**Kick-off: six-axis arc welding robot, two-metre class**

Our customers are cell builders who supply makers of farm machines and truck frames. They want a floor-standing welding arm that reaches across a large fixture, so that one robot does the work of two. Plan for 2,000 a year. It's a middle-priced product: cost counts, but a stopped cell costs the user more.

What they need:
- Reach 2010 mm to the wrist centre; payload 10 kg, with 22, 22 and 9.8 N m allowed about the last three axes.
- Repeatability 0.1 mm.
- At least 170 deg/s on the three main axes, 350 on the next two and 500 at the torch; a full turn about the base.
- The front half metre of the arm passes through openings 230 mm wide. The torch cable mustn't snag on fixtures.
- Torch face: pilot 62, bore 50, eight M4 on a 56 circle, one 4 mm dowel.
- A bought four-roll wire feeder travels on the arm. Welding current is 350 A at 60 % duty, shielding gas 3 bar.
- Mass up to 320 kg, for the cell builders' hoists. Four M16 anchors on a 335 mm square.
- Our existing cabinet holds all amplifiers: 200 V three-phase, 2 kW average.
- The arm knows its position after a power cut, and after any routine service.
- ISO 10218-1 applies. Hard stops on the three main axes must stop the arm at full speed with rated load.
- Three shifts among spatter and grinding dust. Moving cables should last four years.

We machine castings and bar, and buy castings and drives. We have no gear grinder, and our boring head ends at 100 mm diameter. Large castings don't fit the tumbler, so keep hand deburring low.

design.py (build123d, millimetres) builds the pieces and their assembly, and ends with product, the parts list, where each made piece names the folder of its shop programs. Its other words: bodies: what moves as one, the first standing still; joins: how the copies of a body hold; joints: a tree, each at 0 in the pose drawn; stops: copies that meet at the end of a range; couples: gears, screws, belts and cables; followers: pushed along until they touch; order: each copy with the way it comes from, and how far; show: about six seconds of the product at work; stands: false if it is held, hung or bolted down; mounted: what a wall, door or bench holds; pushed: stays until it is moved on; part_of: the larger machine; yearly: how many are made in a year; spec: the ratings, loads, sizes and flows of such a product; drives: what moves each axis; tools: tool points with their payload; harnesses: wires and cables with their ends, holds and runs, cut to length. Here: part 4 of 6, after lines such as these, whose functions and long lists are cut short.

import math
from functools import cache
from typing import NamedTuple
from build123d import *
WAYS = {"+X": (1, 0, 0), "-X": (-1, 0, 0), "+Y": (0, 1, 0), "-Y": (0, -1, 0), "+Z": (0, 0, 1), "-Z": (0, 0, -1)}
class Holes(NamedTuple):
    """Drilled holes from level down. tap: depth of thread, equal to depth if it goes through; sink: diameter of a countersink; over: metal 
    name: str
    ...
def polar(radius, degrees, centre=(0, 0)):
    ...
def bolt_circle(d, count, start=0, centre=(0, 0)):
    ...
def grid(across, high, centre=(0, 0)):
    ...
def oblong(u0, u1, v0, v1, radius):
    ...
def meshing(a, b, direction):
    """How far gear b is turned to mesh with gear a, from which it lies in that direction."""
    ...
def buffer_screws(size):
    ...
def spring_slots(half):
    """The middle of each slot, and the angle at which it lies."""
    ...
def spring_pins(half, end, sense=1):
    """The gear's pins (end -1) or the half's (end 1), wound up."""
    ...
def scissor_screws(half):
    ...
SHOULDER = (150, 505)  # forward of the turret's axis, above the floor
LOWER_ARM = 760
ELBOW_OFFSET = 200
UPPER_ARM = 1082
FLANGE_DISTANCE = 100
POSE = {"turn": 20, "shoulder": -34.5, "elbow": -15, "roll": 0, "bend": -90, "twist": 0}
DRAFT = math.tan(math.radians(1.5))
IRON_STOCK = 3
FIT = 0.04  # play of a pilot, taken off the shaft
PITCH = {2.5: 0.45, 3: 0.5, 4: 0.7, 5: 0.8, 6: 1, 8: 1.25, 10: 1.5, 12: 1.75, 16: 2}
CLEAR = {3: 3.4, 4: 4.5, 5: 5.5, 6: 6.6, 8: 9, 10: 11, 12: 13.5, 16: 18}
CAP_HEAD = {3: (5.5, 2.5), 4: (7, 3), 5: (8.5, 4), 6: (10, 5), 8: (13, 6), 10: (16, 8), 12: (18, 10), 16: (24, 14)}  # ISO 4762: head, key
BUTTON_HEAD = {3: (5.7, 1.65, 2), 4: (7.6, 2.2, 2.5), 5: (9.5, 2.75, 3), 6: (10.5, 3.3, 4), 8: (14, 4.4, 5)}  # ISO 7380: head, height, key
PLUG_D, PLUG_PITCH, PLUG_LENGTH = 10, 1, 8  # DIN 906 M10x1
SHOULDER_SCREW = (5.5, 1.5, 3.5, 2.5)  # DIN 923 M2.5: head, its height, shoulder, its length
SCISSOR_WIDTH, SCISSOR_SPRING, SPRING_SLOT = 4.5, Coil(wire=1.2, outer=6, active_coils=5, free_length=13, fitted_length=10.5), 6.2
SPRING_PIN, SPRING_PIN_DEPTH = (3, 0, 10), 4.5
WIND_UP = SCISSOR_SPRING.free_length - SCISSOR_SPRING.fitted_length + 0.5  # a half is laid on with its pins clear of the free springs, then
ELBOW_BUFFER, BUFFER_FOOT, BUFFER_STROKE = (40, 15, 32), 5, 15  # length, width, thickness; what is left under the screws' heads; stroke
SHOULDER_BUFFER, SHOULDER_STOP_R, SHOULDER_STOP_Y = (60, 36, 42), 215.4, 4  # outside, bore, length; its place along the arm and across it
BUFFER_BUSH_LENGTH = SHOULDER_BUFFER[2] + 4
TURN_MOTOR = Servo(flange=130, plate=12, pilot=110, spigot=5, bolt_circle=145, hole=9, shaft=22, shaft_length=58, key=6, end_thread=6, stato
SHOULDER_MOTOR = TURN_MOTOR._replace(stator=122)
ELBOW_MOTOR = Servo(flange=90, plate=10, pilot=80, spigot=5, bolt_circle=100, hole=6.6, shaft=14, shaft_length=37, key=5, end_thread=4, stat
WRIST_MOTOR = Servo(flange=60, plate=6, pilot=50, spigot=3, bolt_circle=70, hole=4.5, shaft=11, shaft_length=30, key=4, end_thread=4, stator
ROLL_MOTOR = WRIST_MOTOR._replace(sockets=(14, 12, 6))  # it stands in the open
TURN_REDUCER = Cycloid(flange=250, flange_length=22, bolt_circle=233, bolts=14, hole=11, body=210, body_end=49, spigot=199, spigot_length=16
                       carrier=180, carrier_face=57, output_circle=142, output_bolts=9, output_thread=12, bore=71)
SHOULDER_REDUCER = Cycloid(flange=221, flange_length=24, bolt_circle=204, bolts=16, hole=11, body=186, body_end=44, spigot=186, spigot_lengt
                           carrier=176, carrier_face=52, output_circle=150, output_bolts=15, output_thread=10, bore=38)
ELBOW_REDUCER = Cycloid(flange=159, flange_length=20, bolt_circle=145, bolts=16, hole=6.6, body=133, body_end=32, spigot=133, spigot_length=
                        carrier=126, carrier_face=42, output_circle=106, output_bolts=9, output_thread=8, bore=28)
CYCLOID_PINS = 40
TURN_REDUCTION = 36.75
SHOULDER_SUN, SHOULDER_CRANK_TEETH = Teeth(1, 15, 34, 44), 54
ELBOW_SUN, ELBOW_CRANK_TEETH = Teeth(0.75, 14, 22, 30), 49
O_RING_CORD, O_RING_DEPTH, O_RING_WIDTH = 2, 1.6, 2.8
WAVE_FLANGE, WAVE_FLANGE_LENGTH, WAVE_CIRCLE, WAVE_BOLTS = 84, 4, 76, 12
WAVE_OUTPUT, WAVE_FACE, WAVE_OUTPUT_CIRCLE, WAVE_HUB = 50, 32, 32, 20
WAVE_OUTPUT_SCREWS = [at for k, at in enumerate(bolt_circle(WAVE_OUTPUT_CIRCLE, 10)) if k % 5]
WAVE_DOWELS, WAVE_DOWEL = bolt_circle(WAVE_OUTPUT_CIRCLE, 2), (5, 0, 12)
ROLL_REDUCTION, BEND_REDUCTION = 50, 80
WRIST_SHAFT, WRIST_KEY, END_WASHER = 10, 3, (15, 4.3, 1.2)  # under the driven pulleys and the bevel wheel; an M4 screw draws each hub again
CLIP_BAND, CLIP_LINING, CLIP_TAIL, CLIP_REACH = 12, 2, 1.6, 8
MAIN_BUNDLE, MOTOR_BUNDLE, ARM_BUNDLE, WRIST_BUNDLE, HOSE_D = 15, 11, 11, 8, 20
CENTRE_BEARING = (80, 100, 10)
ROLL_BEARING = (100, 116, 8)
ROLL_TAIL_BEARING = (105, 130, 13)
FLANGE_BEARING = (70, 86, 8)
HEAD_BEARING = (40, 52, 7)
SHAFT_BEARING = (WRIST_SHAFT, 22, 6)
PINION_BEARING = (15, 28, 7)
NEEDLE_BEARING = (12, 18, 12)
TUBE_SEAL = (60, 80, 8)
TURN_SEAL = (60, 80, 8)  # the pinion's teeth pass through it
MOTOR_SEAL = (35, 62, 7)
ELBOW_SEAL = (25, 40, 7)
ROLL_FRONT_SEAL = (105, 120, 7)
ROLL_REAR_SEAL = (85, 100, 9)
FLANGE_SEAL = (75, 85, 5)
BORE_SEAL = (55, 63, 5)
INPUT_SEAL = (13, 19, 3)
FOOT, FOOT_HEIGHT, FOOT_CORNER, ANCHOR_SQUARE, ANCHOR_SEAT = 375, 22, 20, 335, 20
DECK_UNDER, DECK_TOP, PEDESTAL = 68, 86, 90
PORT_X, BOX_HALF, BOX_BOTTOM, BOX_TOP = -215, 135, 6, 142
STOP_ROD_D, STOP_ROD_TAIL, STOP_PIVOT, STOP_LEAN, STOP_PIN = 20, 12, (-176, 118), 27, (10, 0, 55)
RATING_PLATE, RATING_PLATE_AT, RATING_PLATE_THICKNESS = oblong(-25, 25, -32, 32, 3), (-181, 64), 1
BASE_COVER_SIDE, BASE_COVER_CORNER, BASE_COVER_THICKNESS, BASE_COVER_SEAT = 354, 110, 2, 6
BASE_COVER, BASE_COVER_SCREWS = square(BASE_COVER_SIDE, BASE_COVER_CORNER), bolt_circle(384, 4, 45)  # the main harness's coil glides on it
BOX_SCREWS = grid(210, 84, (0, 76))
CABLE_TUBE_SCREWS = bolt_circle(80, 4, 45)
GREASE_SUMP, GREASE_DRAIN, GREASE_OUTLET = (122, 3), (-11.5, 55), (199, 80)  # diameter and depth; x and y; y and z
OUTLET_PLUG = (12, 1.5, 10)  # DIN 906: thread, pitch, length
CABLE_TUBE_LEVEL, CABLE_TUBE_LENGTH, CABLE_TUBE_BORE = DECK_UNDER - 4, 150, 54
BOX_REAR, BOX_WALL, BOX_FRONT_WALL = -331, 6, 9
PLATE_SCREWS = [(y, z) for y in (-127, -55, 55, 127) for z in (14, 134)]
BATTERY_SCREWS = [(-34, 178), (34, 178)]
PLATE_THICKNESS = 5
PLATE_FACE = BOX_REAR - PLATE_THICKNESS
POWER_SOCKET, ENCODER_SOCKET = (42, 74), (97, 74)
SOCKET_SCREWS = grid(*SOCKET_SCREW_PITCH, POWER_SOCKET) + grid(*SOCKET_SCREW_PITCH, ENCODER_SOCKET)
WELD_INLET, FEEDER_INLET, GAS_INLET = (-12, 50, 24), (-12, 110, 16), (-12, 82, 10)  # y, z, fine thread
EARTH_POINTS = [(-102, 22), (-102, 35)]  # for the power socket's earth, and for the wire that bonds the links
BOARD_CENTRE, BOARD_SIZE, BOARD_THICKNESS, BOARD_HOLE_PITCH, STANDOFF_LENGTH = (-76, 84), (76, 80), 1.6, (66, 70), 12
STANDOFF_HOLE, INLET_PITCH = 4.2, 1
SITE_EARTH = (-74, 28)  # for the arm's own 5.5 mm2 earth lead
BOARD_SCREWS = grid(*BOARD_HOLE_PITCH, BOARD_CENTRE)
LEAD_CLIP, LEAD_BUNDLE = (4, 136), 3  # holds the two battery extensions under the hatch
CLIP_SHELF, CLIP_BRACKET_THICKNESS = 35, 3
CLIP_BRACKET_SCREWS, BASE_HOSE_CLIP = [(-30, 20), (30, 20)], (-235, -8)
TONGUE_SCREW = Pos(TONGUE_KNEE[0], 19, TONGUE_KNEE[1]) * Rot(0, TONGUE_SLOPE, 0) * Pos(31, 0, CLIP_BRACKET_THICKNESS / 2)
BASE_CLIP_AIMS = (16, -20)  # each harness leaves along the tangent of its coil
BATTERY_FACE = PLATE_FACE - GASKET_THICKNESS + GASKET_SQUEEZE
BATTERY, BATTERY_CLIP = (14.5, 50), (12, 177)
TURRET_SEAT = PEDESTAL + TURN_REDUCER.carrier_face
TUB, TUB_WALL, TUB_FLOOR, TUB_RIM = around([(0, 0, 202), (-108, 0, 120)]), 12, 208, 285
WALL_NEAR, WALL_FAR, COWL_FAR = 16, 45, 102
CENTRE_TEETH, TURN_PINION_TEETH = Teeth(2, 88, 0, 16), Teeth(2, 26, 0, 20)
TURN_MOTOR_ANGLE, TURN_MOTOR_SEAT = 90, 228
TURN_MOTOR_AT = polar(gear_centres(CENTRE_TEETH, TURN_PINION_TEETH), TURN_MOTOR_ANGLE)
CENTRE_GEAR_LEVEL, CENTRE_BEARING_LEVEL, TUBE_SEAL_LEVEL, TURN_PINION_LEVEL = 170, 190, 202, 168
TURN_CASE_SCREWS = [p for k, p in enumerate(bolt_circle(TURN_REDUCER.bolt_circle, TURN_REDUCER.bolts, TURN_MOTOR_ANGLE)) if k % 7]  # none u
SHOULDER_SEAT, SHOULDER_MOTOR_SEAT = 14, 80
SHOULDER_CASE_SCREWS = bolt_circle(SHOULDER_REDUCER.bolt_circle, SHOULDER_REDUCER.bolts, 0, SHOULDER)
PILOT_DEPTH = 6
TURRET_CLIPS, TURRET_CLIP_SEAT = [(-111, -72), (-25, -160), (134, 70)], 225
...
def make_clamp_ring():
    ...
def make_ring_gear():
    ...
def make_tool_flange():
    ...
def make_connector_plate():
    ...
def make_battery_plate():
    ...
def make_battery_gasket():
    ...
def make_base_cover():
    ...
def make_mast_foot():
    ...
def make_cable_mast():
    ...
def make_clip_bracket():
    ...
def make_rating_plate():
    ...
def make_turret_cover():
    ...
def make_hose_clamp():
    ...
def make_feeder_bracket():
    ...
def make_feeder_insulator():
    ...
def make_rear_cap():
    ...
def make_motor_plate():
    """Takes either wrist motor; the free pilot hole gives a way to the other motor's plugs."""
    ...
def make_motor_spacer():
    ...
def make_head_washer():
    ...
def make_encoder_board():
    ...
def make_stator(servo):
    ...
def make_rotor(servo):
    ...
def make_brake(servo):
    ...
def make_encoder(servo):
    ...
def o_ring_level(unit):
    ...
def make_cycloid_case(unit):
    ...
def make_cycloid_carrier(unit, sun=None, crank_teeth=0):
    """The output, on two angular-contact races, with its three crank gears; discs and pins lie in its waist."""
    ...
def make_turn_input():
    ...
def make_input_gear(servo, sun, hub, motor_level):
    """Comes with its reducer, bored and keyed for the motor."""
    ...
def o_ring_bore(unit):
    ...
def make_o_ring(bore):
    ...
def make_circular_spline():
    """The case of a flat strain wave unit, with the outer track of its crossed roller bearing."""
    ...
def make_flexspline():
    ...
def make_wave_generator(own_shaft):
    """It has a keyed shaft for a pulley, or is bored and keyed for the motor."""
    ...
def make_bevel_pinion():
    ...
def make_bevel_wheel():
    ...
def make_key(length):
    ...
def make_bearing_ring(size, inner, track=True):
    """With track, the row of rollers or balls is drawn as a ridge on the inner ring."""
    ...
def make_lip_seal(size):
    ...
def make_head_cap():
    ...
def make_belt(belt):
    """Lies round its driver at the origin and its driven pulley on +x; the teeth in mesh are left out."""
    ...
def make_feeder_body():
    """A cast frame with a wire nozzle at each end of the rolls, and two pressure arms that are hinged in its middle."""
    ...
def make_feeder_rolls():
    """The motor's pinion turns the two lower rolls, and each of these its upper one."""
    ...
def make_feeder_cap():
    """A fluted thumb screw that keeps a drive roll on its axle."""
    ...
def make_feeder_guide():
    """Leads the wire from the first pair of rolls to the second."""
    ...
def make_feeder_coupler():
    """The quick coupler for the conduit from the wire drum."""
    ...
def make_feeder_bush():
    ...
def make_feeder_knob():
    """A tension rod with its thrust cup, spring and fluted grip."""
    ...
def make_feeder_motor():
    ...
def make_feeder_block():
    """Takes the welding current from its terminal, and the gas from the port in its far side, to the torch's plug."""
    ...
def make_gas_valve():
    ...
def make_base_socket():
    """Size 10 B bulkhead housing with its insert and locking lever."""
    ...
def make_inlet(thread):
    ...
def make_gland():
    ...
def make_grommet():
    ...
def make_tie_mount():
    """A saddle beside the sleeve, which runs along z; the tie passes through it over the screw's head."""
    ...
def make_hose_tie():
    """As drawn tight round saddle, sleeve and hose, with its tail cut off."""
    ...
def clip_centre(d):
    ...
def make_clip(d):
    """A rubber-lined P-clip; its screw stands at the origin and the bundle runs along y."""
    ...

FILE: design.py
@cache
def make_bush(outside, bore, length):
    """Washers, plain tubes, dowels and the battery."""
    with BuildPart() as bush:
        Cylinder(outside / 2, length, align=STANDING)
        if bore:
            Hole(bore / 2)
        else:
            chamfer(bush.edges().filter_by(GeomType.CIRCLE), 0.4)
    return bush.part

@cache
def make_screw(standard, d, length):
    with BuildPart() as screw:
        shank = [(0, -length), (d / 2 - min(0.12 * d, 0.6), -length), (d / 2, min(0.12 * d, 0.6) - length), (d / 2, 0)]
        if standard == "ISO4762":
            (head, key), height = CAP_HEAD[d], d
            revolved("Z", shank + [(head / 2, 0), (head / 2, 0.9 * d), (head / 2 - 0.09 * d, d), (0, d)])
        elif standard == "ISO7380":
            head, height, key = BUTTON_HEAD[d]
            revolved("Z", shank + [(head / 2, 0), (head / 2, 0.15 * height), (0.42 * head, 0.62 * height, d / 2), (0.22 * head, height), (0, height)])
        elif standard == "DIN923":
            head, height, shoulder, rise = SHOULDER_SCREW
            revolved("Z", shank + [(shoulder / 2, 0), (shoulder / 2, rise), (head / 2, rise), (head / 2, rise + height, 0.3), (0, rise + height)])
            prism("Z", oblong(-head, head, -0.3, 0.3, 0), rise + height / 2, rise + height, Mode.SUBTRACT)
            return screw.part
        else:
            height, key = 0, d / 2
            revolved("Z", shank + [(0, 0)])
        with BuildSketch(Plane.XY.offset(height)):
            RegularPolygon(key / 2, 6, major_radius=False)
        extrude(amount=-0.55 * (height or 0.8 * d), mode=Mode.SUBTRACT)
    return screw.part


@cache
def make_buffer(size):
    length, width, thickness = size
    holes = [(x, 0) for x in buffer_screws(size)]
    with BuildPart() as buffer:
        prism("Z", oblong(-length / 2, length / 2, -width / 2, width / 2, 2), 0, thickness)
        fillet(buffer.faces().sort_by(Axis.Z)[-1].edges(), 1.5)
        pierce("Z", CLEAR[4], holes, 0, BUFFER_FOOT)
        pierce("Z", 8, holes, BUFFER_FOOT, thickness)
    return buffer.part


def make_nipple():
    with BuildPart() as nipple:  # DIN 71412 A
        with BuildSketch():
            RegularPolygon(3.5, 6, major_radius=False)
        extrude(amount=3)
        revolved("Z", [(0, -5.5), (3, -5.5), (3, 3), (2.2, 6), (3.25, 8.5, 1), (2, 11), (0, 11)])
    return nipple.part


BASE = Location()
TURRET = Rot(0, 0, POSE["turn"])
LOWER = TURRET * Pos(SHOULDER[0], 0, SHOULDER[1]) * Rot(0, POSE["shoulder"], 0)
ELBOW = LOWER * Pos(0, 0, LOWER_ARM) * Rot(0, -POSE["elbow"], 0)
BARREL = ELBOW * Pos(0, 0, ELBOW_OFFSET)
UPPER = BARREL * Rot(POSE["roll"], 0, 0)
HEAD = UPPER * Pos(UPPER_ARM, 0, 0) * Rot(0, -POSE["bend"], 0)
FLANGE = HEAD * Rot(POSE["twist"], 0, 0)


TURN_UNIT = TURRET * spot("-Z", TURRET_SEAT, turn=-TURN_MOTOR_ANGLE)
TURN_CARRIER = BASE * spot("-Z", TURRET_SEAT)
TURN_SERVO = TURRET * spot("-Z", TURN_MOTOR_SEAT, TURN_MOTOR_AT)
TURN_PHASE = meshing(CENTRE_TEETH, TURN_PINION_TEETH, TURN_MOTOR_ANGLE)
SHOULDER_UNIT = TURRET * spot("-Y", SHOULDER_SEAT, SHOULDER)
SHOULDER_SERVO = TURRET * spot("-Y", SHOULDER_MOTOR_SEAT, SHOULDER, -90)
ELBOW_UNIT = ELBOW * spot("-Y", ELBOW_SEAT)
ELBOW_SERVO = ELBOW * spot("-Y", ELBOW_MOTOR_SEAT, turn=ELBOW_MOTOR_ANGLE)
ROLL_UNIT = ELBOW * spot("+X", ROLL_REDUCER_SEAT + WAVE_FLANGE_LENGTH, ROLL_MOTOR_AT)
ROLL_OUTPUT = ROLL_UNIT * Rot(0, 0, meshing(ROLL_TEETH, ROLL_PINION_TEETH, ROLL_MOTOR_ANGLE))
ROLL_SERVO = ELBOW * spot("+X", ROLL_PLATE_REAR, ROLL_MOTOR_AT, 90)
BEND_UNIT = UPPER * spot("+Y", -CHEEK_FLOOR, (UPPER_ARM, 0))
BEND_SERVO = UPPER * spot("-Y", -WRIST_MOTOR_SEAT, BEND_MOTOR_AT)
TWIST_SERVO = UPPER * spot("+Y", WRIST_MOTOR_SEAT, TWIST_MOTOR_AT, 180)
ON_SHAFT = Pos(0, 0, MOTOR_PULLEY_LEVEL - WRIST_MOTOR_SEAT)
BEND_PULLEY = UPPER * spot("-Y", -PULLEY_LEVEL, (UPPER_ARM, 0))
TWIST_PULLEY = HEAD * spot("+Y", PULLEY_LEVEL)
BATTERY_PLACE = Pos(BATTERY_FACE + clip_centre(BATTERY[0])[2], BATTERY_CLIP[0] + clip_centre(BATTERY[0])[0], BATTERY_CLIP[1] - BATTERY[1] / 2)
LAY = HEAD * spot("+X", 0, (LAY_Y, 0), 180 / LAY_TEETH.count)
HUB_ENDS = {  # body, and the face on which its washer lies
    "Bend motor pulley": ("bend rotor", BEND_SERVO * Pos(0, 0, PULLEY_END - WRIST_MOTOR_SEAT)),
    "Bend pulley": ("bend input", BEND_PULLEY * Pos(0, 0, PULLEY_END - PULLEY_LEVEL)),
    "Twist motor pulley": ("twist rotor", TWIST_SERVO * Pos(0, 0, PULLEY_END - WRIST_MOTOR_SEAT)),
    "Twist pulley": ("twist input", TWIST_PULLEY * Pos(0, 0, PULLEY_END - PULLEY_LEVEL)),
    "Bevel wheel": ("lay shaft", LAY * spot("-Z", BEVEL_WHEEL_TOE)),
}
ROLL_PINION_PLACE, RING_GEAR_PLACE = ROLL_OUTPUT * Pos(0, 0, WAVE_FACE - 2), FLANGE * spot("+X", RING_GEAR_LEVEL)
ROLL_HALF, RING_HALF = ROLL_PINION_PLACE * spot(ROLL_SCISSOR.way, ROLL_SCISSOR.level), RING_GEAR_PLACE * spot(RING_SCISSOR.way, RING_SCISSOR.level)
TIE_PLACE = LOWER * Pos(TIE_AT[0], SLEEVE_Y, TIE_AT[1]) * Rot(0, TIE_LEAN, 0)
BUFFER_PLACE = LOWER * spot("+Y", SHOULDER_STOP_Y, (0, SHOULDER_STOP_R))
ELBOW_BUFFER_PLACES = [ELBOW * spot(*seat) for seat in ELBOW_BUFFERS]
TURN_STOP = Pos(STOP_PIVOT[0], 0, STOP_PIVOT[1]) * Rot(-STOP_LEAN, 0, 0)
RATING_PLATE_PLACE = Pos(0, -BOX_HALF - 2, -IRON_STOCK) * Rot(-math.degrees(math.atan(DRAFT)), 0, 0) * spot("-Y", 0, RATING_PLATE_AT)


def belt_place(belt, side, motor):
    return UPPER * Plane((motor[0], side * belt.level, motor[1]), (UPPER_ARM - motor[0], 0, -motor[1]), (0, side, 0)).location


def where(frame, x=0, y=0, z=0):
    return [round(v, 4) for v in (frame * Pos(x, y, z)).position]


def toward(frame, x=0, y=0, z=1):
    return [round(v, 6) for v in ((frame * Pos(x, y, z)).position - frame.position).normalized()]


# ---------------------------------------------------------------- fasteners and clips
def row(frame, way, level, places, turn=0):
    return [frame * spot(way, level, at, turn) for at in places]


def spring_places(frame, half):
    return [frame * Pos(*at, -SPRING_SLOT / 2) * Rot(0, 0, angle) * spot("+X", -(SCISSOR_SPRING.fitted_length + WIND_UP) / 2) for at, angle in spring_slots(half)]


def pin_places(frame, half):
    """The pins of the gear, then those of its sprung half."""
    return row(frame, "+Z", -SPRING_SLOT - SPRING_PIN_DEPTH, spring_pins(half, -1)) + row(frame, "-Z", SPRING_PIN_DEPTH, spring_pins(half, 1))


CLIPS = {  # body, bundle, places
    "Base clip": ("base", MAIN_BUNDLE, [TONGUE_SCREW * Rot(0, 0, BASE_CLIP_AIMS[0] - 90)]),
    "Base hose clip": ("base", HOSE_D, row(BASE, "+Z", CLIP_SHELF, [BASE_HOSE_CLIP], BASE_CLIP_AIMS[1] + 90)),
    "Battery clip": ("base", BATTERY[0], row(BASE, "+X", BATTERY_FACE, [BATTERY_CLIP])),
    "Lead clip": ("base", LEAD_BUNDLE, row(BASE, "+X", BOX_REAR, [LEAD_CLIP])),
    "Turret clip": ("turret", MAIN_BUNDLE, row(TURRET, "+Z", TURRET_CLIP_SEAT, TURRET_CLIPS[:1], 180) + row(TURRET, "+Z", TURRET_CLIP_SEAT, TURRET_CLIPS[1:2], -90)),
    "Motor clip": ("turret", MOTOR_BUNDLE, row(TURRET, "+Z", TURRET_CLIP_SEAT, TURRET_CLIPS[2:])),
    "Hose clip": ("turret", HOSE_D, row(TURRET, "-Y", SHOULDER_SEAT, [HOSE_RISER_CLIP], 24) + row(TURRET, "+Z", TUB_RIM + TURRET_COVER_THICKNESS, [HOSE_CLIP], 216)),
    "Arm clip": ("lower arm", ARM_BUNDLE, row(LOWER, "+Y", ARM_CLIP_SEAT, ARM_CLIPS)),
    "Elbow clip": ("elbow", ARM_BUNDLE, row(ELBOW, "-Y", LOBE_FACE, [ELBOW_CLIP], 90 + SPOUT_ANGLE)),
    "Feeder clip": ("elbow", HOSE_D, row(ELBOW, "-Y", FEEDER_SIDE, [FEEDER_CLIP], -70)),
    "Wrist clip": ("upper arm", WRIST_BUNDLE, row(UPPER, "-Y", MOTOR_PLATE_SEAT, [WRIST_CLIP], -90)),
}


def clip_screws(*names):
    return [place * Pos(0, 0, CLIP_TAIL) for name in names for place in CLIPS[name][2]]


def motor_screws(frame, servo):
    return row(frame, "-Z", -servo.plate, bolt_circle(servo.bolt_circle, 4, 45))


CAP, BUTTON, GRUB, PLUG, SHOULDERED = "ISO4762", "ISO7380", "ISO4026", "DIN906", "DIN923"
# Screws and plugs are set with medium thread locker, which also seals them; covers and the faces round grease rooms get liquid gasket
SCREWS = {  # body, standard, thread, length, places
    "Anchor bolt": ("base", CAP, 16, ANCHOR_SEAT, row(BASE, "+Z", ANCHOR_SEAT, grid(ANCHOR_SQUARE, ANCHOR_SQUARE))),  # M16x50; the 30 in the cell's baseplate are left off
    "Turn carrier screw": ("base", CAP, 12, 40, row(BASE, "-Z", DECK_UNDER, bolt_circle(TURN_REDUCER.output_circle, TURN_REDUCER.output_bolts))),
    "Cable tube screw": ("base", CAP, 5, 12, row(BASE, "-Z", CABLE_TUBE_LEVEL, CABLE_TUBE_SCREWS)),
    "Base grease plug": ("base", PLUG, *OUTLET_PLUG[::2], row(BASE, "+Y", GREASE_OUTLET[0], [(GREASE_DRAIN[0], GREASE_OUTLET[1])])),
    "Base cover screw": ("base", BUTTON, 5, 10, row(BASE, "-Z", BASE_COVER_SEAT - BASE_COVER_THICKNESS, BASE_COVER_SCREWS)),
    "Clip bracket screw": ("base", CAP, 4, 8, row(BASE, "+X", BOX_REAR + CLIP_BRACKET_THICKNESS, CLIP_BRACKET_SCREWS)),
    "Base clip screw": ("base", BUTTON, 4, 6, clip_screws("Base clip", "Base hose clip")),
    "Box screw": ("base", CAP, 8, 20, row(BASE, "-X", PORT_X - 8, BOX_SCREWS)),
    "Connector plate screw": ("base", BUTTON, 5, 12, row(BASE, "-X", PLATE_FACE, PLATE_SCREWS)),
    "Battery plate screw": ("base", BUTTON, 5, 20, row(BASE, "-X", BATTERY_FACE - PLATE_THICKNESS, BATTERY_SCREWS)),
    "Battery clip screw": ("base", BUTTON, 4, 6, clip_screws("Battery clip")),
    "Lead clip screw": ("base", BUTTON, 4, 6, clip_screws("Lead clip")),
    "Socket screw": ("base", CAP, 4, 8, row(BASE, "-X", PLATE_FACE - 4, SOCKET_SCREWS)),
    "Earth screw": ("base", BUTTON, 5, 6, row(BASE, "+X", BOX_REAR + 1, EARTH_POINTS)),
    "Site earth screw": ("base", CAP, 5, 6, row(BASE, "-X", PLATE_FACE - 1, [SITE_EARTH])),
    "Board screw": ("base", BUTTON, 3, 6, row(BASE, "+X", PLATE_FACE + STANDOFF_LENGTH + BOARD_THICKNESS, BOARD_SCREWS)),
    "Mast foot screw": ("turret", CAP, 6, 12, row(TURRET, "+Z", MAST_SEAT + MAST_THICKNESS, MAST_FOOT_SCREWS)),
    "Mast screw": ("turret", BUTTON, 5, 8, row(TURRET, "-X", -1.5 * MAST_THICKNESS, MAST_SCREWS)),
    "Reel screw": ("turret", BUTTON, 5, 8, row(TURRET, "-Z", REEL_LEVEL, REEL_SCREWS)),
    "Turn case screw": ("turret", CAP, 10, 40, row(TURRET, "-Z", TURRET_SEAT - TURN_REDUCER.flange_length, TURN_CASE_SCREWS)),
    "Centre gear screw": ("centre gear", CAP, 5, 16, row(TURRET, "+Z", CENTRE_GEAR_LEVEL + 10, CENTRE_GEAR_SCREWS)),
    "Turn pinion screw": ("turn rotor", BUTTON, 6, 16, row(TURRET, "-Z", TURN_PINION_LEVEL - TURN_PINION_WASHER[2], [TURN_MOTOR_AT])),
    "Turn motor screw": ("turret", CAP, 8, 25, motor_screws(TURN_SERVO, TURN_MOTOR)),
    "Turret clip screw": ("turret", CAP, 5, 10, clip_screws("Turret clip")),
    "Motor clip screw": ("turret", CAP, 5, 10, clip_screws("Motor clip")),
    "Hose clip screw": ("turret", CAP, 5, 12, clip_screws("Hose clip")),
    "Turret cover screw": ("turret", CAP, 5, 10, row(TURRET, "+Z", TUB_RIM + TURRET_COVER_THICKNESS, TURRET_COVER_SCREWS)),
    "Turret grease plug": ("turret", PLUG, PLUG_D, PLUG_LENGTH, row(TURRET, "+Z", TUB_FLOOR, TURRET_PLUGS) + row(TURRET, "+Y", WALL_FAR, [polar(82, 90, SHOULDER)])),
    "Shoulder case screw": ("turret", CAP, 10, 40, row(TURRET, "-Y", SHOULDER_SEAT - SHOULDER_REDUCER.flange_length, SHOULDER_CASE_SCREWS)),
    "Shoulder gear screw": ("shoulder rotor", CAP, 6, 65, [SHOULDER_UNIT * Pos(0, 0, SHOULDER_SUN.end)]),
    "Shoulder motor screw": ("turret", CAP, 8, 25, motor_screws(SHOULDER_SERVO, SHOULDER_MOTOR)),
    "Low hub screw": ("lower arm", CAP, 10, 30, row(LOWER, "-Y", LOW_SCREW_SEAT, LOW_HUB_SCREWS)),
    "Top hub screw": ("lower arm", CAP, 8, 40, row(LOWER, "-Y", TOP_SCREW_SEAT, TOP_HUB_SCREWS)),
    "Arm clip screw": ("lower arm", CAP, 5, 10, clip_screws("Arm clip")),
    "Arm earth screw": ("lower arm", CAP, 5, 10, row(LOWER, "+Y", ARM_CLIP_SEAT + 1, [ARM_EARTH])),
    "Tie mount screw": ("lower arm", BUTTON, 4, 10, row(TIE_PLACE, "-Y", TIE_MOUNT_FLOOR, [(0, 0)])),
    "Shoulder buffer screw": ("lower arm", CAP, 16, 70, row(BUFFER_PLACE, "+Z", BUFFER_BUSH_LENGTH, [(0, 0)])),
    "Hose clamp screw": ("lower arm", CAP, 6, 12, row(LOWER, "-Y", CLAMP_SEAT - HOSE_CLAMP.thickness, CLAMP_SCREWS)),
    "Arm grease plug": ("lower arm", PLUG, PLUG_D, PLUG_LENGTH, [LOWER * spot("-Y", y, at) for y, at in ARM_PLUGS]),
    "Elbow buffer screw": ("elbow", BUTTON, 4, 12, [place * Pos(x, 0, BUFFER_FOOT) for place in ELBOW_BUFFER_PLACES for x in buffer_screws(ELBOW_BUFFER)]),
    "Elbow case screw": ("elbow", CAP, 6, 35, row(ELBOW, "-Y", ELBOW_SEAT - ELBOW_REDUCER.flange_length, ELBOW_CASE_SCREWS)),
    "Elbow gear screw": ("elbow rotor", CAP, 4, 80, [ELBOW_UNIT * Pos(0, 0, ELBOW_SUN.end)]),
    "Elbow motor screw": ("elbow", CAP, 6, 20, motor_screws(ELBOW_SERVO, ELBOW_MOTOR)),
    "Elbow grease plug": ("elbow", PLUG, PLUG_D, PLUG_LENGTH, [ELBOW * spot(c.way, c.level, c.at[0]) for c in ELBOW_CUTS if "grease" in c.name]),
    "Roll lock plug": ("elbow", PLUG, PLUG_D, PLUG_LENGTH, row(ELBOW, "+X", GEAR_ROOM_END + PLUG_LENGTH, [ROLL_LOCK_PORT])),
    "Roll ring screw": ("elbow", CAP, 4, 16, row(BARREL, "+X", BARREL_FRONT + 8, ROLL_RING_SCREWS)),
    "Roll plate screw": ("elbow", CAP, 4, 20, row(ELBOW, "-X", ROLL_PLATE_REAR, ROLL_PLATE_SCREWS)),
    "Roll reducer screw": ("elbow", CAP, 3, 10, row(ROLL_UNIT, "+Z", 0, bolt_circle(WAVE_CIRCLE, WAVE_BOLTS))),
    "Roll motor screw": ("elbow", CAP, 4, 12, motor_screws(ROLL_SERVO, ROLL_MOTOR)),
    "Roll pinion screw": ("roll pinion", CAP, 5, 16, row(ROLL_OUTPUT, "+Z", WAVE_FACE + 8, WAVE_OUTPUT_SCREWS)),
    "Roll scissor screw": ("roll pinion", SHOULDERED, 2.5, 3.8, row(ROLL_HALF, "+Z", 0, scissor_screws(ROLL_SCISSOR))),
    "Rear cap screw": ("elbow", CAP, 4, 35, row(BARREL, "-X", SLEEVE_REAR - REAR_CAP_THICKNESS, SLEEVE_SCREWS)),
    "Elbow clip screw": ("elbow", CAP, 5, 10, clip_screws("Elbow clip", "Feeder clip")),
    "Elbow earth screw": ("elbow", CAP, 5, 10, row(ELBOW, "-Y", LOBE_FACE - 1, [ELBOW_EARTH])),
    "Elbow cover screw": ("elbow", CAP, 4, 20, row(ELBOW, "-Y", ELBOW_COVER_SCREW_SEAT, ELBOW_COVER_SCREWS)),
    "Feeder bracket screw": ("elbow", BUTTON, 8, 20, row(ELBOW, "+Z", FEEDER_PAD_TOP + FEEDER_BRACKET.thickness, FEEDER_PAD_SCREWS)),
    "Feeder screw": ("elbow", CAP, 8, 25, row(ELBOW, "-Y", BRACKET_FACE - 3.6, FEEDER_SCREWS)),
    "Feeder motor screw": ("elbow", CAP, 6, 16, row(ELBOW, "+Y", 30, FEEDER_MOTOR_SCREWS)),
    "Roll screw": ("upper arm", CAP, 5, 50, row(UPPER, "-X", ROLL_SCREW_SEAT, ROLL_SCREWS)),
    "Tube screw": ("upper arm", CAP, 6, 25, row(UPPER, "-X", TUBE_FRONT - TUBE_FLANGE_LENGTH, TUBE_SCREWS)),
    "Bend case screw": ("upper arm", CAP, 3, 12, row(UPPER, "-Y", -CHEEK_FLOOR - WAVE_FLANGE_LENGTH, BEND_CASE_SCREWS)),
    "Twist sleeve screw": ("upper arm", BUTTON, 3, 8, row(UPPER, "+Y", CHEEK_FLOOR + 3, TWIST_SLEEVE_SCREWS)),
    "Bend motor screw": ("upper arm", CAP, 4, 20, motor_screws(BEND_SERVO, WRIST_MOTOR)),
    "Twist motor screw": ("upper arm", CAP, 4, 20, motor_screws(TWIST_SERVO, WRIST_MOTOR)),
    "Wrist clip screw": ("upper arm", BUTTON, 4, 6, clip_screws("Wrist clip")),
    "Wrist earth screw": ("upper arm", BUTTON, 4, 6, row(UPPER, "+Y", MOTOR_PLATE_SEAT + MOTOR_PLATE_THICKNESS + 1, [WRIST_EARTH])),
    "Bend plate screw": ("upper arm", CAP, 4, 12, row(UPPER, "-Y", -MOTOR_PLATE_SEAT - MOTOR_PLATE_THICKNESS, MOTOR_PLATE_SCREWS)),
    "Twist plate screw": ("upper arm", CAP, 4, 12, row(UPPER, "+Y", MOTOR_PLATE_SEAT + MOTOR_PLATE_THICKNESS, MOTOR_PLATE_SCREWS)),
    "Side cover screw": ("upper arm", BUTTON, 4, 12, row(UPPER, "-Y", -COVER_SCREW_SEAT, COVER_SCREWS) + row(UPPER, "+Y", COVER_SCREW_SEAT, COVER_SCREWS)),
    **{f"{hub} screw": (body, BUTTON, 4, 10, [face * Pos(0, 0, END_WASHER[2])]) for hub, (body, face) in HUB_ENDS.items()},
    "Head screw": ("head", CAP, 5, 16, row(HEAD, "+Y", HEAD_WASHER_SEAT + HEAD_WASHER[2], WAVE_OUTPUT_SCREWS)),
    "Keeper screw": ("head", BUTTON, 3, 6, row(HEAD, "+X", HEAD_FLOOR + THICK_WASHER[2], KEEPER_SCREWS)),
    "Ear plug": ("head", PLUG, PLUG_D, PLUG_LENGTH, row(HEAD, "-X", 0.5 - EAR_R, [(LAY_Y, 0)])),
    "Holder screw": ("head", CAP, 4, 16, row(HEAD, "+X", HEAD_FACE + 8, HOLDER_SCREWS)),
    "Head grease plug": ("head", GRUB, 6, 6, [HEAD * spot(c.way, c.level, c.at[0]) for c in HEAD_PORTS]),
    "Clamp ring screw": ("head", CAP, 3, 10, row(HEAD, "-X", FLANGE_BEARING_LEVEL - 8, CLAMP_RING_SCREWS)),
    "Ring gear screw": ("flange", CAP, 3, 20, row(FLANGE, "-X", RING_GEAR_LEVEL + RING_GEAR_SCREW_SEAT, RING_GEAR_SCREWS)),
    "Ring scissor screw": ("flange", SHOULDERED, 2.5, 3.8, row(RING_HALF, "+Z", 0, scissor_screws(RING_SCISSOR))),
    "Flange lock plug": ("flange", GRUB, 3, 4, row(FLANGE, "+X", FLANGE_DISTANCE - TOOL_PILOT_LENGTH, [RING_SCISSOR.lock[1]])),
}
PAINTED_OVER = ("Low hub screw", "Top hub screw", "Side cover screw", "Elbow cover screw", "Tube screw", "Roll ring screw", "Holder screw")


def screws(name):
    _, standard, d, length, places = SCREWS[name]
    return [place * make_screw(standard, d, length) for place in places]


def clips(name):
    _, d, places = CLIPS[name]
    return [place * make_clip(d) for place in places]


if __name__ == "__main__":
    assembly = Compound(children=[
        BASE * make_base(),  # Base-1
        spot("-Z", BASE_COVER_SEAT) * make_base_cover(),  # Base cover-1
        RATING_PLATE_PLACE * make_rating_plate(),  # Rating plate-1
        TURN_STOP * Pos(0, 0, -STOP_ROD_TAIL) * make_stop_rod(),  # Stop rod-1
        spot("+X", PORT_X + 1, (0, STOP_PIVOT[1])) * make_bush(*STOP_PIN),  # Stop pin-1
        spot("+Z", CABLE_TUBE_LEVEL) * make_cable_tube(),  # Cable tube-1
        TURRET * make_mast_foot(),  # Mast foot-1
        TURRET * make_cable_mast(),  # Cable mast-1
        TURRET * spot("+Z", REEL_LEVEL) * make_cable_reel(),  # Cable reel-1
        spot("+Z", DECK_UNDER + O_RING_WIDTH / 2) * make_o_ring(TUBE_SEAL[0]),  # Tube O-ring-1
        BASE * make_connector_box(),  # Connector box-1
        spot("+X", PLATE_FACE) * make_connector_plate(),  # Connector plate-1
        BASE * make_clip_bracket(),  # Clip bracket-1
        spot("+X", BATTERY_FACE - PLATE_THICKNESS) * make_battery_plate(),  # Battery plate-1
        spot("+X", BATTERY_FACE) * make_battery_gasket(),  # Battery gasket-1
        spot("-X", PLATE_FACE, POWER_SOCKET) * make_base_socket(),  # Power socket-1
        spot("-X", PLATE_FACE, ENCODER_SOCKET) * make_base_socket(),  # Encoder socket-1

        spot("-X", PLATE_FACE, WELD_INLET[:2]) * make_inlet(WELD_INLET[2]),  # Welding inlet-1
        spot("-X", PLATE_FACE, FEEDER_INLET[:2]) * make_inlet(FEEDER_INLET[2]),  # Feeder inlet-1
        spot("-X", PLATE_FACE, GAS_INLET[:2]) * make_inlet(GAS_INLET[2]),  # Gas inlet-1
        spot("-X", PLATE_FACE, SITE_EARTH) * make_bush(10, 5.3, 1),  # Earth washer-1
        *[place * make_bush(STANDOFF_HOLE, 3, STANDOFF_LENGTH) for place in row(BASE, "+X", PLATE_FACE, BOARD_SCREWS)],  # Standoff
        spot("+X", PLATE_FACE + STANDOFF_LENGTH, BOARD_CENTRE) * make_encoder_board(),  # Encoder board-1
        BATTERY_PLACE * make_bush(BATTERY[0], 0, BATTERY[1]),  # Battery-1
        TURN_CARRIER * make_cycloid_carrier(TURN_REDUCER),  # Turn reducer carrier-1
        TURN_UNIT * make_cycloid_case(TURN_REDUCER),  # Turn reducer case-1
        TURRET * spot("-Z", TURRET_SEAT) * make_turn_input(),  # Turn reducer input-1
        TURN_UNIT * Pos(0, 0, o_ring_level(TURN_REDUCER)) * make_o_ring(o_ring_bore(TURN_REDUCER)),  # Turn O-ring-1
        TURRET * spot("+Z", CENTRE_GEAR_LEVEL) * make_centre_gear(),  # Centre gear-1
        TURRET * spot("+Z", CENTRE_BEARING_LEVEL) * make_bearing_ring(CENTRE_BEARING, False),  # Centre bearing outer ring-1
        TURRET * spot("+Z", CENTRE_BEARING_LEVEL) * make_bearing_ring(CENTRE_BEARING, True),  # Centre bearing inner ring-1
        TURRET * spot("-Z", TUBE_SEAL_LEVEL + TUBE_SEAL[2]) * make_lip_seal(TUBE_SEAL),  # Tube seal-1
        TURRET * make_turret(),  # Turret-1
        TURRET * spot("+Z", TUB_RIM) * make_turret_cover(),  # Turret cover-1
        TURN_SERVO * make_stator(TURN_MOTOR),  # Turn stator-1
        TURN_SERVO * Rot(0, 0, -TURN_PHASE) * make_rotor(TURN_MOTOR),  # Turn rotor-1
        TURN_SERVO * make_brake(TURN_MOTOR),  # Turn brake-1
        TURN_SERVO * make_encoder(TURN_MOTOR),  # Turn encoder-1
        TURRET * spot("+Z", TURN_PINION_LEVEL, TURN_MOTOR_AT, TURN_PHASE) * make_turn_pinion(),  # Turn pinion-1
        TURRET * spot("-Z", TURN_PINION_LEVEL, TURN_MOTOR_AT) * make_bush(*TURN_PINION_WASHER),  # Turn pinion washer-1
        TURRET * spot("-Z", TURN_SEAL_LEVEL + TURN_SEAL[2], TURN_MOTOR_AT) * make_lip_seal(TURN_SEAL),  # Turn motor seal-1
        SHOULDER_UNIT * make_cycloid_case(SHOULDER_REDUCER),  # Shoulder reducer case-1
        LOWER * spot("-Y", SHOULDER_SEAT) * make_cycloid_carrier(SHOULDER_REDUCER, SHOULDER_SUN, SHOULDER_CRANK_TEETH),  # Shoulder reducer carrier-1
        SHOULDER_UNIT * Rot(0, 0, -90) * make_input_gear(SHOULDER_MOTOR, SHOULDER_SUN, MOTOR_SEAL[0], SHOULDER_SEAT - SHOULDER_MOTOR_SEAT),  # Shoulder input gear-1
        SHOULDER_UNIT * Pos(0, 0, o_ring_level(SHOULDER_REDUCER)) * make_o_ring(o_ring_bore(SHOULDER_REDUCER)),  # Shoulder O-ring-1
        SHOULDER_SERVO * make_stator(SHOULDER_MOTOR),  # Shoulder stator-1
        SHOULDER_SERVO * make_rotor(SHOULDER_MOTOR),  # Shoulder rotor-1
        SHOULDER_SERVO * make_brake(SHOULDER_MOTOR),  # Shoulder brake-1
        SHOULDER_SERVO * make_encoder(SHOULDER_MOTOR),  # Shoulder encoder-1
        SHOULDER_SERVO * Pos(0, 0, PILOT_DEPTH + 2) * make_lip_seal(MOTOR_SEAL),  # Shoulder motor seal-1
        LOWER * make_lower_arm(),  # Lower arm-1
        *[place * make_hose_clamp() for place in row(LOWER, "-Y", CLAMP_SEAT, HOSE_CLAMPS)],  # Hose clamp
        BUFFER_PLACE * make_shoulder_buffer(),  # Shoulder buffer-1
        BUFFER_PLACE * make_buffer_bush(),  # Buffer bush-1
        TIE_PLACE * make_tie_mount(),  # Tie mount-1
        TIE_PLACE * make_hose_tie(),  # Hose tie-1
        *[place * make_buffer(ELBOW_BUFFER) for place in ELBOW_BUFFER_PLACES],  # Elbow buffer
        ELBOW_UNIT * make_cycloid_case(ELBOW_REDUCER),  # Elbow reducer case-1
        LOWER * spot("-Y", ELBOW_SEAT, (0, LOWER_ARM)) * make_cycloid_carrier(ELBOW_REDUCER, ELBOW_SUN, ELBOW_CRANK_TEETH),  # Elbow reducer carrier-1
        ELBOW_UNIT * Rot(0, 0, ELBOW_MOTOR_ANGLE) * make_input_gear(ELBOW_MOTOR, ELBOW_SUN, ELBOW_SEAL[0], ELBOW_SEAT - ELBOW_MOTOR_SEAT),  # Elbow input gear-1
        ELBOW_UNIT * Pos(0, 0, o_ring_level(ELBOW_REDUCER)) * make_o_ring(o_ring_bore(ELBOW_REDUCER)),  # Elbow O-ring-1
        ELBOW * make_elbow_housing(),  # Elbow housing-1
        ELBOW * make_elbow_cover(),  # Elbow cover-1
        ELBOW_SERVO * make_stator(ELBOW_MOTOR),  # Elbow stator-1
        ELBOW_SERVO * make_rotor(ELBOW_MOTOR),  # Elbow rotor-1
        ELBOW_SERVO * make_brake(ELBOW_MOTOR),  # Elbow brake-1
        ELBOW_SERVO * make_encoder(ELBOW_MOTOR),  # Elbow encoder-1
        ELBOW_SERVO * Pos(0, 0, PILOT_DEPTH + 2) * make_lip_seal(ELBOW_SEAL),  # Elbow motor seal-1
        ELBOW * spot("+Y", STRUT_HALF, ELBOW_WIRE_HOLE[:2]) * make_grommet(),  # Grommet-1
        BARREL * spot("+X", ROLL_BEARING_LEVEL) * make_bearing_ring(ROLL_BEARING, False),  # Roll bearing outer ring-1
        BARREL * spot("+X", ROLL_BEARING_LEVEL) * make_bearing_ring(ROLL_BEARING, True),  # Roll bearing inner ring-1
        BARREL * spot("+X", ROLL_TAIL_LEVEL) * make_bearing_ring(ROLL_TAIL_BEARING, False),  # Roll tail bearing outer ring-1
        BARREL * spot("+X", ROLL_TAIL_LEVEL) * make_bearing_ring(ROLL_TAIL_BEARING, True),  # Roll tail bearing inner ring-1
        BARREL * spot("+X", BARREL_FRONT - 2) * make_roll_ring(),  # Roll ring-1
        BARREL * spot("-X", BARREL_FRONT + 12) * make_lip_seal(ROLL_FRONT_SEAL),  # Roll front seal-1
        UPPER * spot("+X", ROLL_GEAR_LEVEL) * make_roll_gear(),  # Roll gear-1
        UPPER * spot("+X", ROLL_BEARING_LEVEL + 5) * make_roll_flange(),  # Roll flange-1
        UPPER * spot("-X", ROLL_GEAR_LEVEL + ROLL_REAR_SEAL[2]) * make_lip_seal(ROLL_REAR_SEAL),  # Roll rear seal-1
        ELBOW * make_roll_plate(),  # Roll plate-1
        *[place * make_bush(4, 0, 16) for place in row(ELBOW, "+X", BARREL_REAR - 7.5, ROLL_PLATE_DOWELS)],  # Roll plate dowel
        ROLL_UNIT * make_circular_spline(),  # Roll circular spline-1
        ROLL_OUTPUT * make_flexspline(),  # Roll flexspline-1
        ROLL_UNIT * Rot(0, 0, 90) * make_wave_generator(False),  # Roll wave generator-1
        *[place * make_bush(*WAVE_DOWEL) for place in row(ROLL_OUTPUT, "+Z", WAVE_FACE - WAVE_DOWEL[2] / 2, WAVE_DOWELS)],  # Roll pinion dowel
        ROLL_PINION_PLACE * make_roll_pinion(),  # Roll pinion-1
        ROLL_HALF * make_roll_scissor(),  # Roll scissor-1
        *[place * make_scissor_spring() for place in spring_places(ROLL_HALF, ROLL_SCISSOR)],  # Roll scissor spring
        *[place * make_bush(*SPRING_PIN) for place in pin_places(ROLL_HALF, ROLL_SCISSOR)],  # Roll scissor pin
        ROLL_SERVO * make_stator(ROLL_MOTOR),  # Roll stator-1
        ROLL_SERVO * make_rotor(ROLL_MOTOR),  # Roll rotor-1
        ROLL_SERVO * make_brake(ROLL_MOTOR),  # Roll brake-1
        ROLL_SERVO * make_encoder(ROLL_MOTOR),  # Roll encoder-1
        BARREL * spot("+X", SLEEVE_REAR) * make_roll_sleeve(),  # Roll sleeve-1
        BARREL * spot("+X", GUARD_REAR) * make_lead_guard(),  # Lead guard-1
        BARREL * spot("+X", SLEEVE_REAR - REAR_CAP_THICKNESS) * make_rear_cap(),  # Rear cap-1
        BARREL * spot("-X", SLEEVE_REAR - REAR_CAP_THICKNESS, REAR_GLAND) * make_gland(),  # Gland-1
        ELBOW * spot("+Z", FEEDER_PAD_TOP, (FEEDER_BRACKET_X, 0), 90) * make_feeder_bracket(),  # Feeder bracket-1
        ELBOW * spot("+Z", 0, (FEEDER_BRACKET_X, 0), 90) * make_feeder_insulator(),  # Feeder insulator-1
        *[place * make_feeder_bush() for place in row(ELBOW, "-Y", BRACKET_FACE + 6.5, FEEDER_SCREWS)],  # Feeder bush
        *[place * make_bush(16, 8.4, 1.6) for place in row(ELBOW, "-Y", BRACKET_FACE - 2, FEEDER_SCREWS)],  # Feeder washer
        ELBOW * make_feeder_body(),  # Feeder body-1
        ELBOW * make_feeder_rolls(),  # Feeder rolls-1
        *[place * make_feeder_cap() for place in row(ELBOW, "-Y", -8, FEEDER_CAPS)],  # Feeder cap
        *[place * make_screw(CAP, 5, 6) for seat, places in FEEDER_PINS for place in row(ELBOW, "-Y", seat, places)],  # Feeder pin
        ELBOW * spot("-Y", 0, (FEEDER_MIDDLE, ELBOW_OFFSET)) * make_feeder_guide(),  # Feeder guide-1
        ELBOW * spot("-X", FEEDER_REAR, ROLL_AXIS) * make_feeder_coupler(),  # Feeder coupler-1
        *[place * make_feeder_knob() for place in row(ELBOW, "+Z", FEEDER_ARM_TOP, FEEDER_KNOBS)],  # Feeder knob
        ELBOW * spot("+Y", 24, FEEDER_MOTOR_AT) * make_feeder_motor(),  # Feeder motor-1
        ELBOW * make_feeder_block(),  # Feeder block-1
        ELBOW * make_gas_valve(),  # Gas valve-1
        UPPER * make_arm_tube(),  # Arm tube-1
        *[place * make_bush(5, 0, 14) for place in row(UPPER, "+X", TUBE_FRONT - 7, TUBE_DOWELS)],  # Tube dowel
        UPPER * spot("+X", LINER_REAR) * make_liner(),  # Liner-1
        UPPER * make_forearm(),  # Forearm-1
        UPPER * make_left_cover(),  # Left cover-1
        UPPER * make_right_cover(),  # Right cover-1
        *[place * make_motor_plate() for place in (UPPER * spot("-Y", y) for y in (-MOTOR_PLATE_SEAT, MOTOR_PLATE_SEAT + MOTOR_PLATE_THICKNESS))],  # Motor plate
        *[place * make_motor_spacer() for place in (BEND_SERVO, TWIST_SERVO)],  # Motor spacer
        BEND_SERVO * make_stator(WRIST_MOTOR),  # Bend stator-1
        BEND_SERVO * make_rotor(WRIST_MOTOR),  # Bend rotor-1
        BEND_SERVO * make_brake(WRIST_MOTOR),  # Bend brake-1
        BEND_SERVO * make_encoder(WRIST_MOTOR),  # Bend encoder-1
        BEND_SERVO * ON_SHAFT * make_bend_motor_pulley(),  # Bend motor pulley-1
        HUB_ENDS["Bend motor pulley"][1] * make_bush(*END_WASHER),  # Bend motor pulley washer-1
        BEND_PULLEY * make_bend_pulley(),  # Bend pulley-1
        HUB_ENDS["Bend pulley"][1] * make_bush(*END_WASHER),  # Bend pulley washer-1
        belt_place(BEND_BELT, -1, BEND_MOTOR_AT) * make_belt(BEND_BELT),  # Bend belt-1
        BEND_UNIT * make_circular_spline(),  # Bend circular spline-1
        HEAD * spot("+Y", -CHEEK_FLOOR) * make_flexspline(),  # Bend flexspline-1
        *[place * make_bush(*HEAD_DOWEL) for place in row(HEAD, "-Y", HEAD_WASHER_SEAT - 0.5, WAVE_DOWELS)],  # Head dowel
        HEAD * spot("+Y", HEAD_WASHER_SEAT) * make_head_washer(),  # Head washer-1
        BEND_UNIT * make_wave_generator(True),  # Bend wave generator-1
        TWIST_SERVO * make_stator(WRIST_MOTOR),  # Twist stator-1
        TWIST_SERVO * make_rotor(WRIST_MOTOR),  # Twist rotor-1
        TWIST_SERVO * make_brake(WRIST_MOTOR),  # Twist brake-1
        TWIST_SERVO * make_encoder(WRIST_MOTOR),  # Twist encoder-1
        TWIST_SERVO * ON_SHAFT * make_twist_motor_pulley(),  # Twist motor pulley-1
        HUB_ENDS["Twist motor pulley"][1] * make_bush(*END_WASHER),  # Twist motor pulley washer-1
        TWIST_PULLEY * make_twist_pulley(),  # Twist pulley-1
        HUB_ENDS["Twist pulley"][1] * make_bush(*END_WASHER),  # Twist pulley washer-1
        belt_place(TWIST_BELT, 1, TWIST_MOTOR_AT) * make_belt(TWIST_BELT),  # Twist belt-1
        UPPER * spot("+Y", TWIST_SLEEVE_LEVEL, (UPPER_ARM, 0)) * make_twist_sleeve(),  # Twist sleeve-1
        HEAD * spot("+Y", INPUT_BEARINGS[0]) * make_bearing_ring(PINION_BEARING, False, False),  # Pinion bearing outer ring-1
        HEAD * spot("+Y", INPUT_BEARINGS[0]) * make_bearing_ring(PINION_BEARING, True, False),  # Pinion bearing inner ring-1
        HEAD * spot("+Y", INPUT_BEARINGS[1]) * make_bearing_ring(SHAFT_BEARING, False, False),  # Input bearing outer ring-1
        HEAD * spot("+Y", INPUT_BEARINGS[1]) * make_bearing_ring(SHAFT_BEARING, True, False),  # Input bearing inner ring-1
        HEAD * spot("+Y", INPUT_START) * make_input_shaft(),  # Input shaft-1
        HEAD * spot("+Y", LAY_Y) * spot("+X", -BEVEL_PIN[2] / 2, (0, BEVEL_PIN_AT)) * make_bush(*BEVEL_PIN),  # Bevel pin-1
        HEAD * spot("-Y", INPUT_BEARINGS[1] - 0.5) * make_lip_seal(INPUT_SEAL),  # Input seal-1
        HEAD * spot("+Y", LAY_Y) * make_bevel_pinion(),  # Bevel pinion-1
        HEAD * spot("-Y", INPUT_BEARINGS[0]) * make_bush(*PINION_SHIM),  # Pinion shim-1
        HEAD * spot("-Y", PULLEY_LEVEL) * make_bush(*SHIM),  # Input shim-1
        HEAD * spot("+Y", 0) * spot("+X", KEYSEAT_FLOOR, (0, INPUT_KEY[0]), 90) * make_key(INPUT_KEY[1]),  # Input key-1
        HEAD * make_wrist_head(),  # Wrist head-1
        HEAD * spot("+Y", TWIST_SLEEVE_LEVEL) * make_bearing_ring(HEAD_BEARING, False, False),  # Head bearing outer ring-1
        HEAD * spot("+Y", TWIST_SLEEVE_LEVEL) * make_bearing_ring(HEAD_BEARING, True, False),  # Head bearing inner ring-1
        HEAD * spot("+Y", EAR_INNER + 0.4) * make_head_cap(),  # Head cap-1
        *[place * make_bush(*THICK_WASHER) for place in row(HEAD, "+X", HEAD_FLOOR, KEEPER_SCREWS)],  # Keeper washer
        HEAD * spot("+X", BORE_SEAL_LEVEL) * make_lip_seal(BORE_SEAL),  # Bore seal-1
        HEAD * spot("+Z", HEAD_R, (NIPPLE_X, 0)) * make_nipple(),  # Grease nipple-1
        LAY * make_bevel_wheel(),  # Bevel wheel-1
        HUB_ENDS["Bevel wheel"][1] * make_bush(*END_WASHER),  # Bevel wheel washer-1
        LAY * Pos(0, 0, LAY_START) * make_lay_shaft(),  # Lay shaft-1
        LAY * spot("+X", KEYSEAT_FLOOR, (0, LAY_KEY[0]), 90) * make_key(LAY_KEY[1]),  # Lay key-1
        LAY * spot("-Z", LAY_BEARING_LEVEL) * make_bush(*SHIM),  # Lay shim-1
        LAY * Pos(0, 0, LAY_BEARING_LEVEL) * make_bearing_ring(SHAFT_BEARING, False, False),  # Lay bearing outer ring-1
        LAY * Pos(0, 0, LAY_BEARING_LEVEL) * make_bearing_ring(SHAFT_BEARING, True, False),  # Lay bearing inner ring-1
        LAY * Pos(0, 0, NEEDLE_LEVEL) * make_bush(NEEDLE_BEARING[1], NEEDLE_BEARING[0] + FIT, NEEDLE_BEARING[2]),  # Lay needle bearing-1
        LAY * Pos(0, 0, LAY_BEARING_LEVEL + SHAFT_BEARING[2]) * make_lay_collar(),  # Lay collar-1
        HEAD * spot("+X", HEAD_FACE - 2) * make_bearing_holder(),  # Bearing holder-1
        HEAD * spot("+X", FLANGE_BEARING_LEVEL - 8) * make_clamp_ring(),  # Clamp ring-1
        HEAD * spot("+X", FLANGE_BEARING_LEVEL) * make_bearing_ring(FLANGE_BEARING, False),  # Flange bearing outer ring-1
        HEAD * spot("+X", FLANGE_BEARING_LEVEL) * make_bearing_ring(FLANGE_BEARING, True),  # Flange bearing inner ring-1
        HEAD * spot("-X", HEAD_FACE + 18) * make_lip_seal(FLANGE_SEAL),  # Flange seal-1
        RING_GEAR_PLACE * make_ring_gear(),  # Ring gear-1
        RING_HALF * make_ring_scissor(),  # Ring scissor-1
        *[place * make_scissor_spring() for place in spring_places(RING_HALF, RING_SCISSOR)],  # Ring scissor spring
        *[place * make_bush(*SPRING_PIN) for place in pin_places(RING_HALF, RING_SCISSOR)],  # Ring scissor pin
        FLANGE * spot("+X", FLANGE_DISTANCE - TOOL_FLANGE_LENGTH) * make_tool_flange(),  # Tool flange-1
        *clips("Base clip"),  # Base clip
        *clips("Base hose clip"),  # Base hose clip
        *clips("Battery clip"),  # Battery clip
        *clips("Lead clip"),  # Lead clip
        *clips("Turret clip"),  # Turret clip
        *clips("Motor clip"),  # Motor clip
        *clips("Hose clip"),  # Hose clip
        *clips("Arm clip"),  # Arm clip
        *clips("Elbow clip"),  # Elbow clip
        *clips("Feeder clip"),  # Feeder clip
        *clips("Wrist clip"),  # Wrist clip
        *screws("Anchor bolt"),  # Anchor bolt
        *screws("Turn carrier screw"),  # Turn carrier screw
        *screws("Cable tube screw"),  # Cable tube screw
        *screws("Base grease plug"),  # Base grease plug
        *screws("Mast foot screw"),  # Mast foot screw
        *screws("Mast screw"),  # Mast screw
        *screws("Reel screw"),  # Reel screw
        *screws("Base cover screw"),  # Base cover screw
        *screws("Clip bracket screw"),  # Clip bracket screw
        *screws("Base clip screw"),  # Base clip screw
        *screws("Box screw"),  # Box screw
        *screws("Connector plate screw"),  # Connector plate screw
        *screws("Battery plate screw"),  # Battery plate screw
        *screws("Battery clip screw"),  # Battery clip screw
        *screws("Lead clip screw"),  # Lead clip screw
        *screws("Socket screw"),  # Socket screw
        *screws("Earth screw"),  # Earth screw
        *screws("Site earth screw"),  # Site earth screw
        *screws("Board screw"),  # Board screw
        *screws("Turn case screw"),  # Turn case screw
        *screws("Centre gear screw"),  # Centre gear screw
        *screws("Turn pinion screw"),  # Turn pinion screw
        *screws("Turn motor screw"),  # Turn motor screw
        *screws("Turret clip screw"),  # Turret clip screw
        *screws("Motor clip screw"),  # Motor clip screw
        *screws("Hose clip screw"),  # Hose clip screw
        *screws("Turret cover screw"),  # Turret cover screw
        *screws("Turret grease plug"),  # Turret grease plug
        *screws("Shoulder case screw"),  # Shoulder case screw
        *screws("Shoulder gear screw"),  # Shoulder gear screw
        *screws("Shoulder motor screw"),  # Shoulder motor screw
        *screws("Low hub screw"),  # Low hub screw
        *screws("Top hub screw"),  # Top hub screw
        *screws("Arm clip screw"),  # Arm clip screw
        *screws("Arm earth screw"),  # Arm earth screw
        *screws("Tie mount screw"),  # Tie mount screw
        *screws("Shoulder buffer screw"),  # Shoulder buffer screw
        *screws("Elbow buffer screw"),  # Elbow buffer screw
        *screws("Hose clamp screw"),  # Hose clamp screw
        *screws("Arm grease plug"),  # Arm grease plug
        *screws("Elbow case screw"),  # Elbow case screw
        *screws("Elbow gear screw"),  # Elbow gear screw
        *screws("Elbow motor screw"),  # Elbow motor screw
        *screws("Elbow grease plug"),  # Elbow grease plug
        *screws("Roll lock plug"),  # Roll lock plug
        *screws("Roll ring screw"),  # Roll ring screw
        *screws("Roll plate screw"),  # Roll plate screw
        *screws("Roll reducer screw"),  # Roll reducer screw
        *screws("Roll motor screw"),  # Roll motor screw
        *screws("Roll pinion screw"),  # Roll pinion screw
        *screws("Roll scissor screw"),  # Roll scissor screw
        *screws("Rear cap screw"),  # Rear cap screw
        *screws("Elbow clip screw"),  # Elbow clip screw
        *screws("Elbow earth screw"),  # Elbow earth screw
        *screws("Elbow cover screw"),  # Elbow cover screw
        *screws("Feeder bracket screw"),  # Feeder bracket screw
        *screws("Feeder screw"),  # Feeder screw
        *screws("Feeder motor screw"),  # Feeder motor screw
        *screws("Roll screw"),  # Roll screw
        *screws("Tube screw"),  # Tube screw
        *screws("Bend case screw"),  # Bend case screw
        *screws("Twist sleeve screw"),  # Twist sleeve screw
        *screws("Bend motor screw"),  # Bend motor screw
        *screws("Twist motor screw"),  # Twist motor screw
        *screws("Wrist clip screw"),  # Wrist clip screw
        *screws("Wrist earth screw"),  # Wrist earth screw
        *screws("Bend plate screw"),  # Bend plate screw
        *screws("Twist plate screw"),  # Twist plate screw
        *screws("Side cover screw"),  # Side cover screw
        *screws("Bend motor pulley screw"),  # Bend motor pulley screw
        *screws("Bend pulley screw"),  # Bend pulley screw
        *screws("Twist motor pulley screw"),  # Twist motor pulley screw
        *screws("Twist pulley screw"),  # Twist pulley screw
        *screws("Bevel wheel screw"),  # Bevel wheel screw
        *screws("Head screw"),  # Head screw
        *screws("Keeper screw"),  # Keeper screw
        *screws("Ear plug"),  # Ear plug
        *screws("Holder screw"),  # Holder screw
        *screws("Head grease plug"),  # Head grease plug
        *screws("Clamp ring screw"),  # Clamp ring screw
        *screws("Ring gear screw"),  # Ring gear screw
        *screws("Ring scissor screw"),  # Ring scissor screw
        *screws("Flange lock plug"),  # Flange lock plug
    ])


# ---------------------------------------------------------------- bill of pieces
BLUE, BLACK, BRIGHT, BLACKENED, ZINC, RUBBER = "#0f4fb0 paint", "black paint", "bright steel", "blackened steel", "zinc steel", "black rubber"
A356, A380, BAR_ALLOY, GEAR_STEEL, SHEET = "aluminium A356", "aluminium A380", "aluminium 6061-T6", "alloy steel 42CrMo4", "steel DC01"
SHOULDER_RATIO = 1 + CYCLOID_PINS * SHOULDER_CRANK_TEETH / SHOULDER_SUN.count
ELBOW_RATIO = 1 + CYCLOID_PINS * ELBOW_CRANK_TEETH / ELBOW_SUN.count
# The large motors are wound for 0.57 N m an ampere, so that they give back 172 V at 5000 rpm
TURN_DRIVE = "AC servo motor 200 V 850 W, 5.39 N m, peak 14.2 N m, high-speed winding for 5000 rpm, 9.5 A, with 24 V brake and absolute encoder"
SHOULDER_DRIVE = "AC servo motor 200 V 1300 W, 8.34 N m, peak 23.3 N m, high-speed winding for 5000 rpm, 14.6 A, with 24 V brake and absolute encoder"
ELBOW_DRIVE = "AC servo motor 200 V 450 W, 2.86 N m, peak 8.9 N m, high-speed winding for 5000 rpm, 5 A, with 24 V brake and absolute encoder"
WRIST_DRIVE = "AC servo motor 200 V 200 W, 0.64 N m, peak 1.9 N m, 6000 rpm at most, 1.6 A, with 24 V brake and absolute encoder"
ROLL_DRIVE = WRIST_DRIVE + ", sealed M12 sockets"
TURN_GEARBOX = f"hollow cycloidal reducer size 100 C, {TURN_REDUCTION} to 1, 980 N m, with main bearings"
SHOULDER_GEARBOX = f"cycloidal reducer size 125 N, {SHOULDER_RATIO:.0f} to 1, 1225 N m, with main bearings and input gear"
ELBOW_GEARBOX = f"cycloidal reducer size 42 N, {ELBOW_RATIO:.0f} to 1, 412 N m, with main bearings and input gear"
ROLL_GEARBOX = f"strain wave reducer, flat unit 20, {ROLL_REDUCTION} to 1, 25 N m, with crossed roller bearing"
BEND_GEARBOX = f"strain wave reducer, flat unit 20, {BEND_REDUCTION} to 1, 34 N m, with crossed roller bearing and input shaft"
FEEDER = "four-roll feed unit for welding wire 0.8 to 1.6 mm"
BEVEL_GEARS = f"of a matched stock pair, module {BEVEL_MODULE}, {BEVEL_PINION_TEETH} and {BEVEL_WHEEL_TEETH} teeth, case-hardened and ground"
CASE_STEEL = "case-hardening steel 16MnCr5"


def female(d, places, start, end, axis="Z", pitch=0):
    return [{"male": False, "d": d, "pitch": pitch or PITCH[d], "from": point(axis, start, *at), "to": point(axis, end, *at)} for at in places]


def male(d, pitch, length):
    return [{"male": True, "d": d, "pitch": pitch, "from": [0, 0, 0], "to": [0, 0, -length]}]


def stud(d, at, start, end):
    return [thread | {"male": True} for thread in female(d, [at], start, end, "X", INLET_PITCH)]

def made(folder, material, finish, cuts=()):
    taps = [c for c in cuts if isinstance(c, Holes) and c.tap]
    threads = [t for c in taps for t in female(c.d, c.at, c.level, c.level - sum(WAYS[c.way]) * c.tap, c.way, c.pitch)]
    return {"folder": folder, "material": material, "finish": finish} | ({"threads": threads} if threads else {})


def bought(name, material, finish, grams, threads=None):
    return {"bought": name, "material": material, "finish": finish, "grams": grams} | ({"threads": threads} if threads else {})


def shaft_thread(servo):
    return female(servo.end_thread, [(0, 0)], servo.shaft_length, servo.shaft_length - 16)


def carrier_threads(unit):
    return female(unit.output_thread, bolt_circle(unit.output_circle, unit.output_bolts), unit.carrier_face, unit.carrier_face - 2 * unit.output_thread)


def lip_seal(size, grams, compound="nbr"):
    return bought("rotary shaft seal {} x {} x {}, type A, {}".format(*size, compound), "rubber", RUBBER, grams)


def shim_ring(size, grams):
    return bought(f"shim ring {size[1]:.0f} x {size[0]} x {size[2]}", "steel", BRIGHT, grams)


def parallel_key(length, grams):
    return bought(f"parallel key DIN6885 A {WRIST_KEY} x {WRIST_KEY} x {length}, steel C45", "steel C45", BRIGHT, grams)


def buffer_block(size, grams):
    return bought("polyurethane buffer block {} x {} x {}, 60 Shore D, counterbored for two M4".format(*size), "rubber", RUBBER, grams)


def dowel(size):
    return {"bought": f"ISO2338 {size[0]}x{size[2]}"}


def o_ring(bore):
    return {"bought": f"ORING {bore:g}x{O_RING_CORD}"}


def timing_belt(belt, grams):
    return bought(f"timing belt round-tooth {belt.pitch} mm, {belt.form}, {belt.width} wide, endless, {belt.pitch * belt.teeth} long, {belt.teeth} teeth", "rubber", RUBBER, grams) | {"flexible": True}
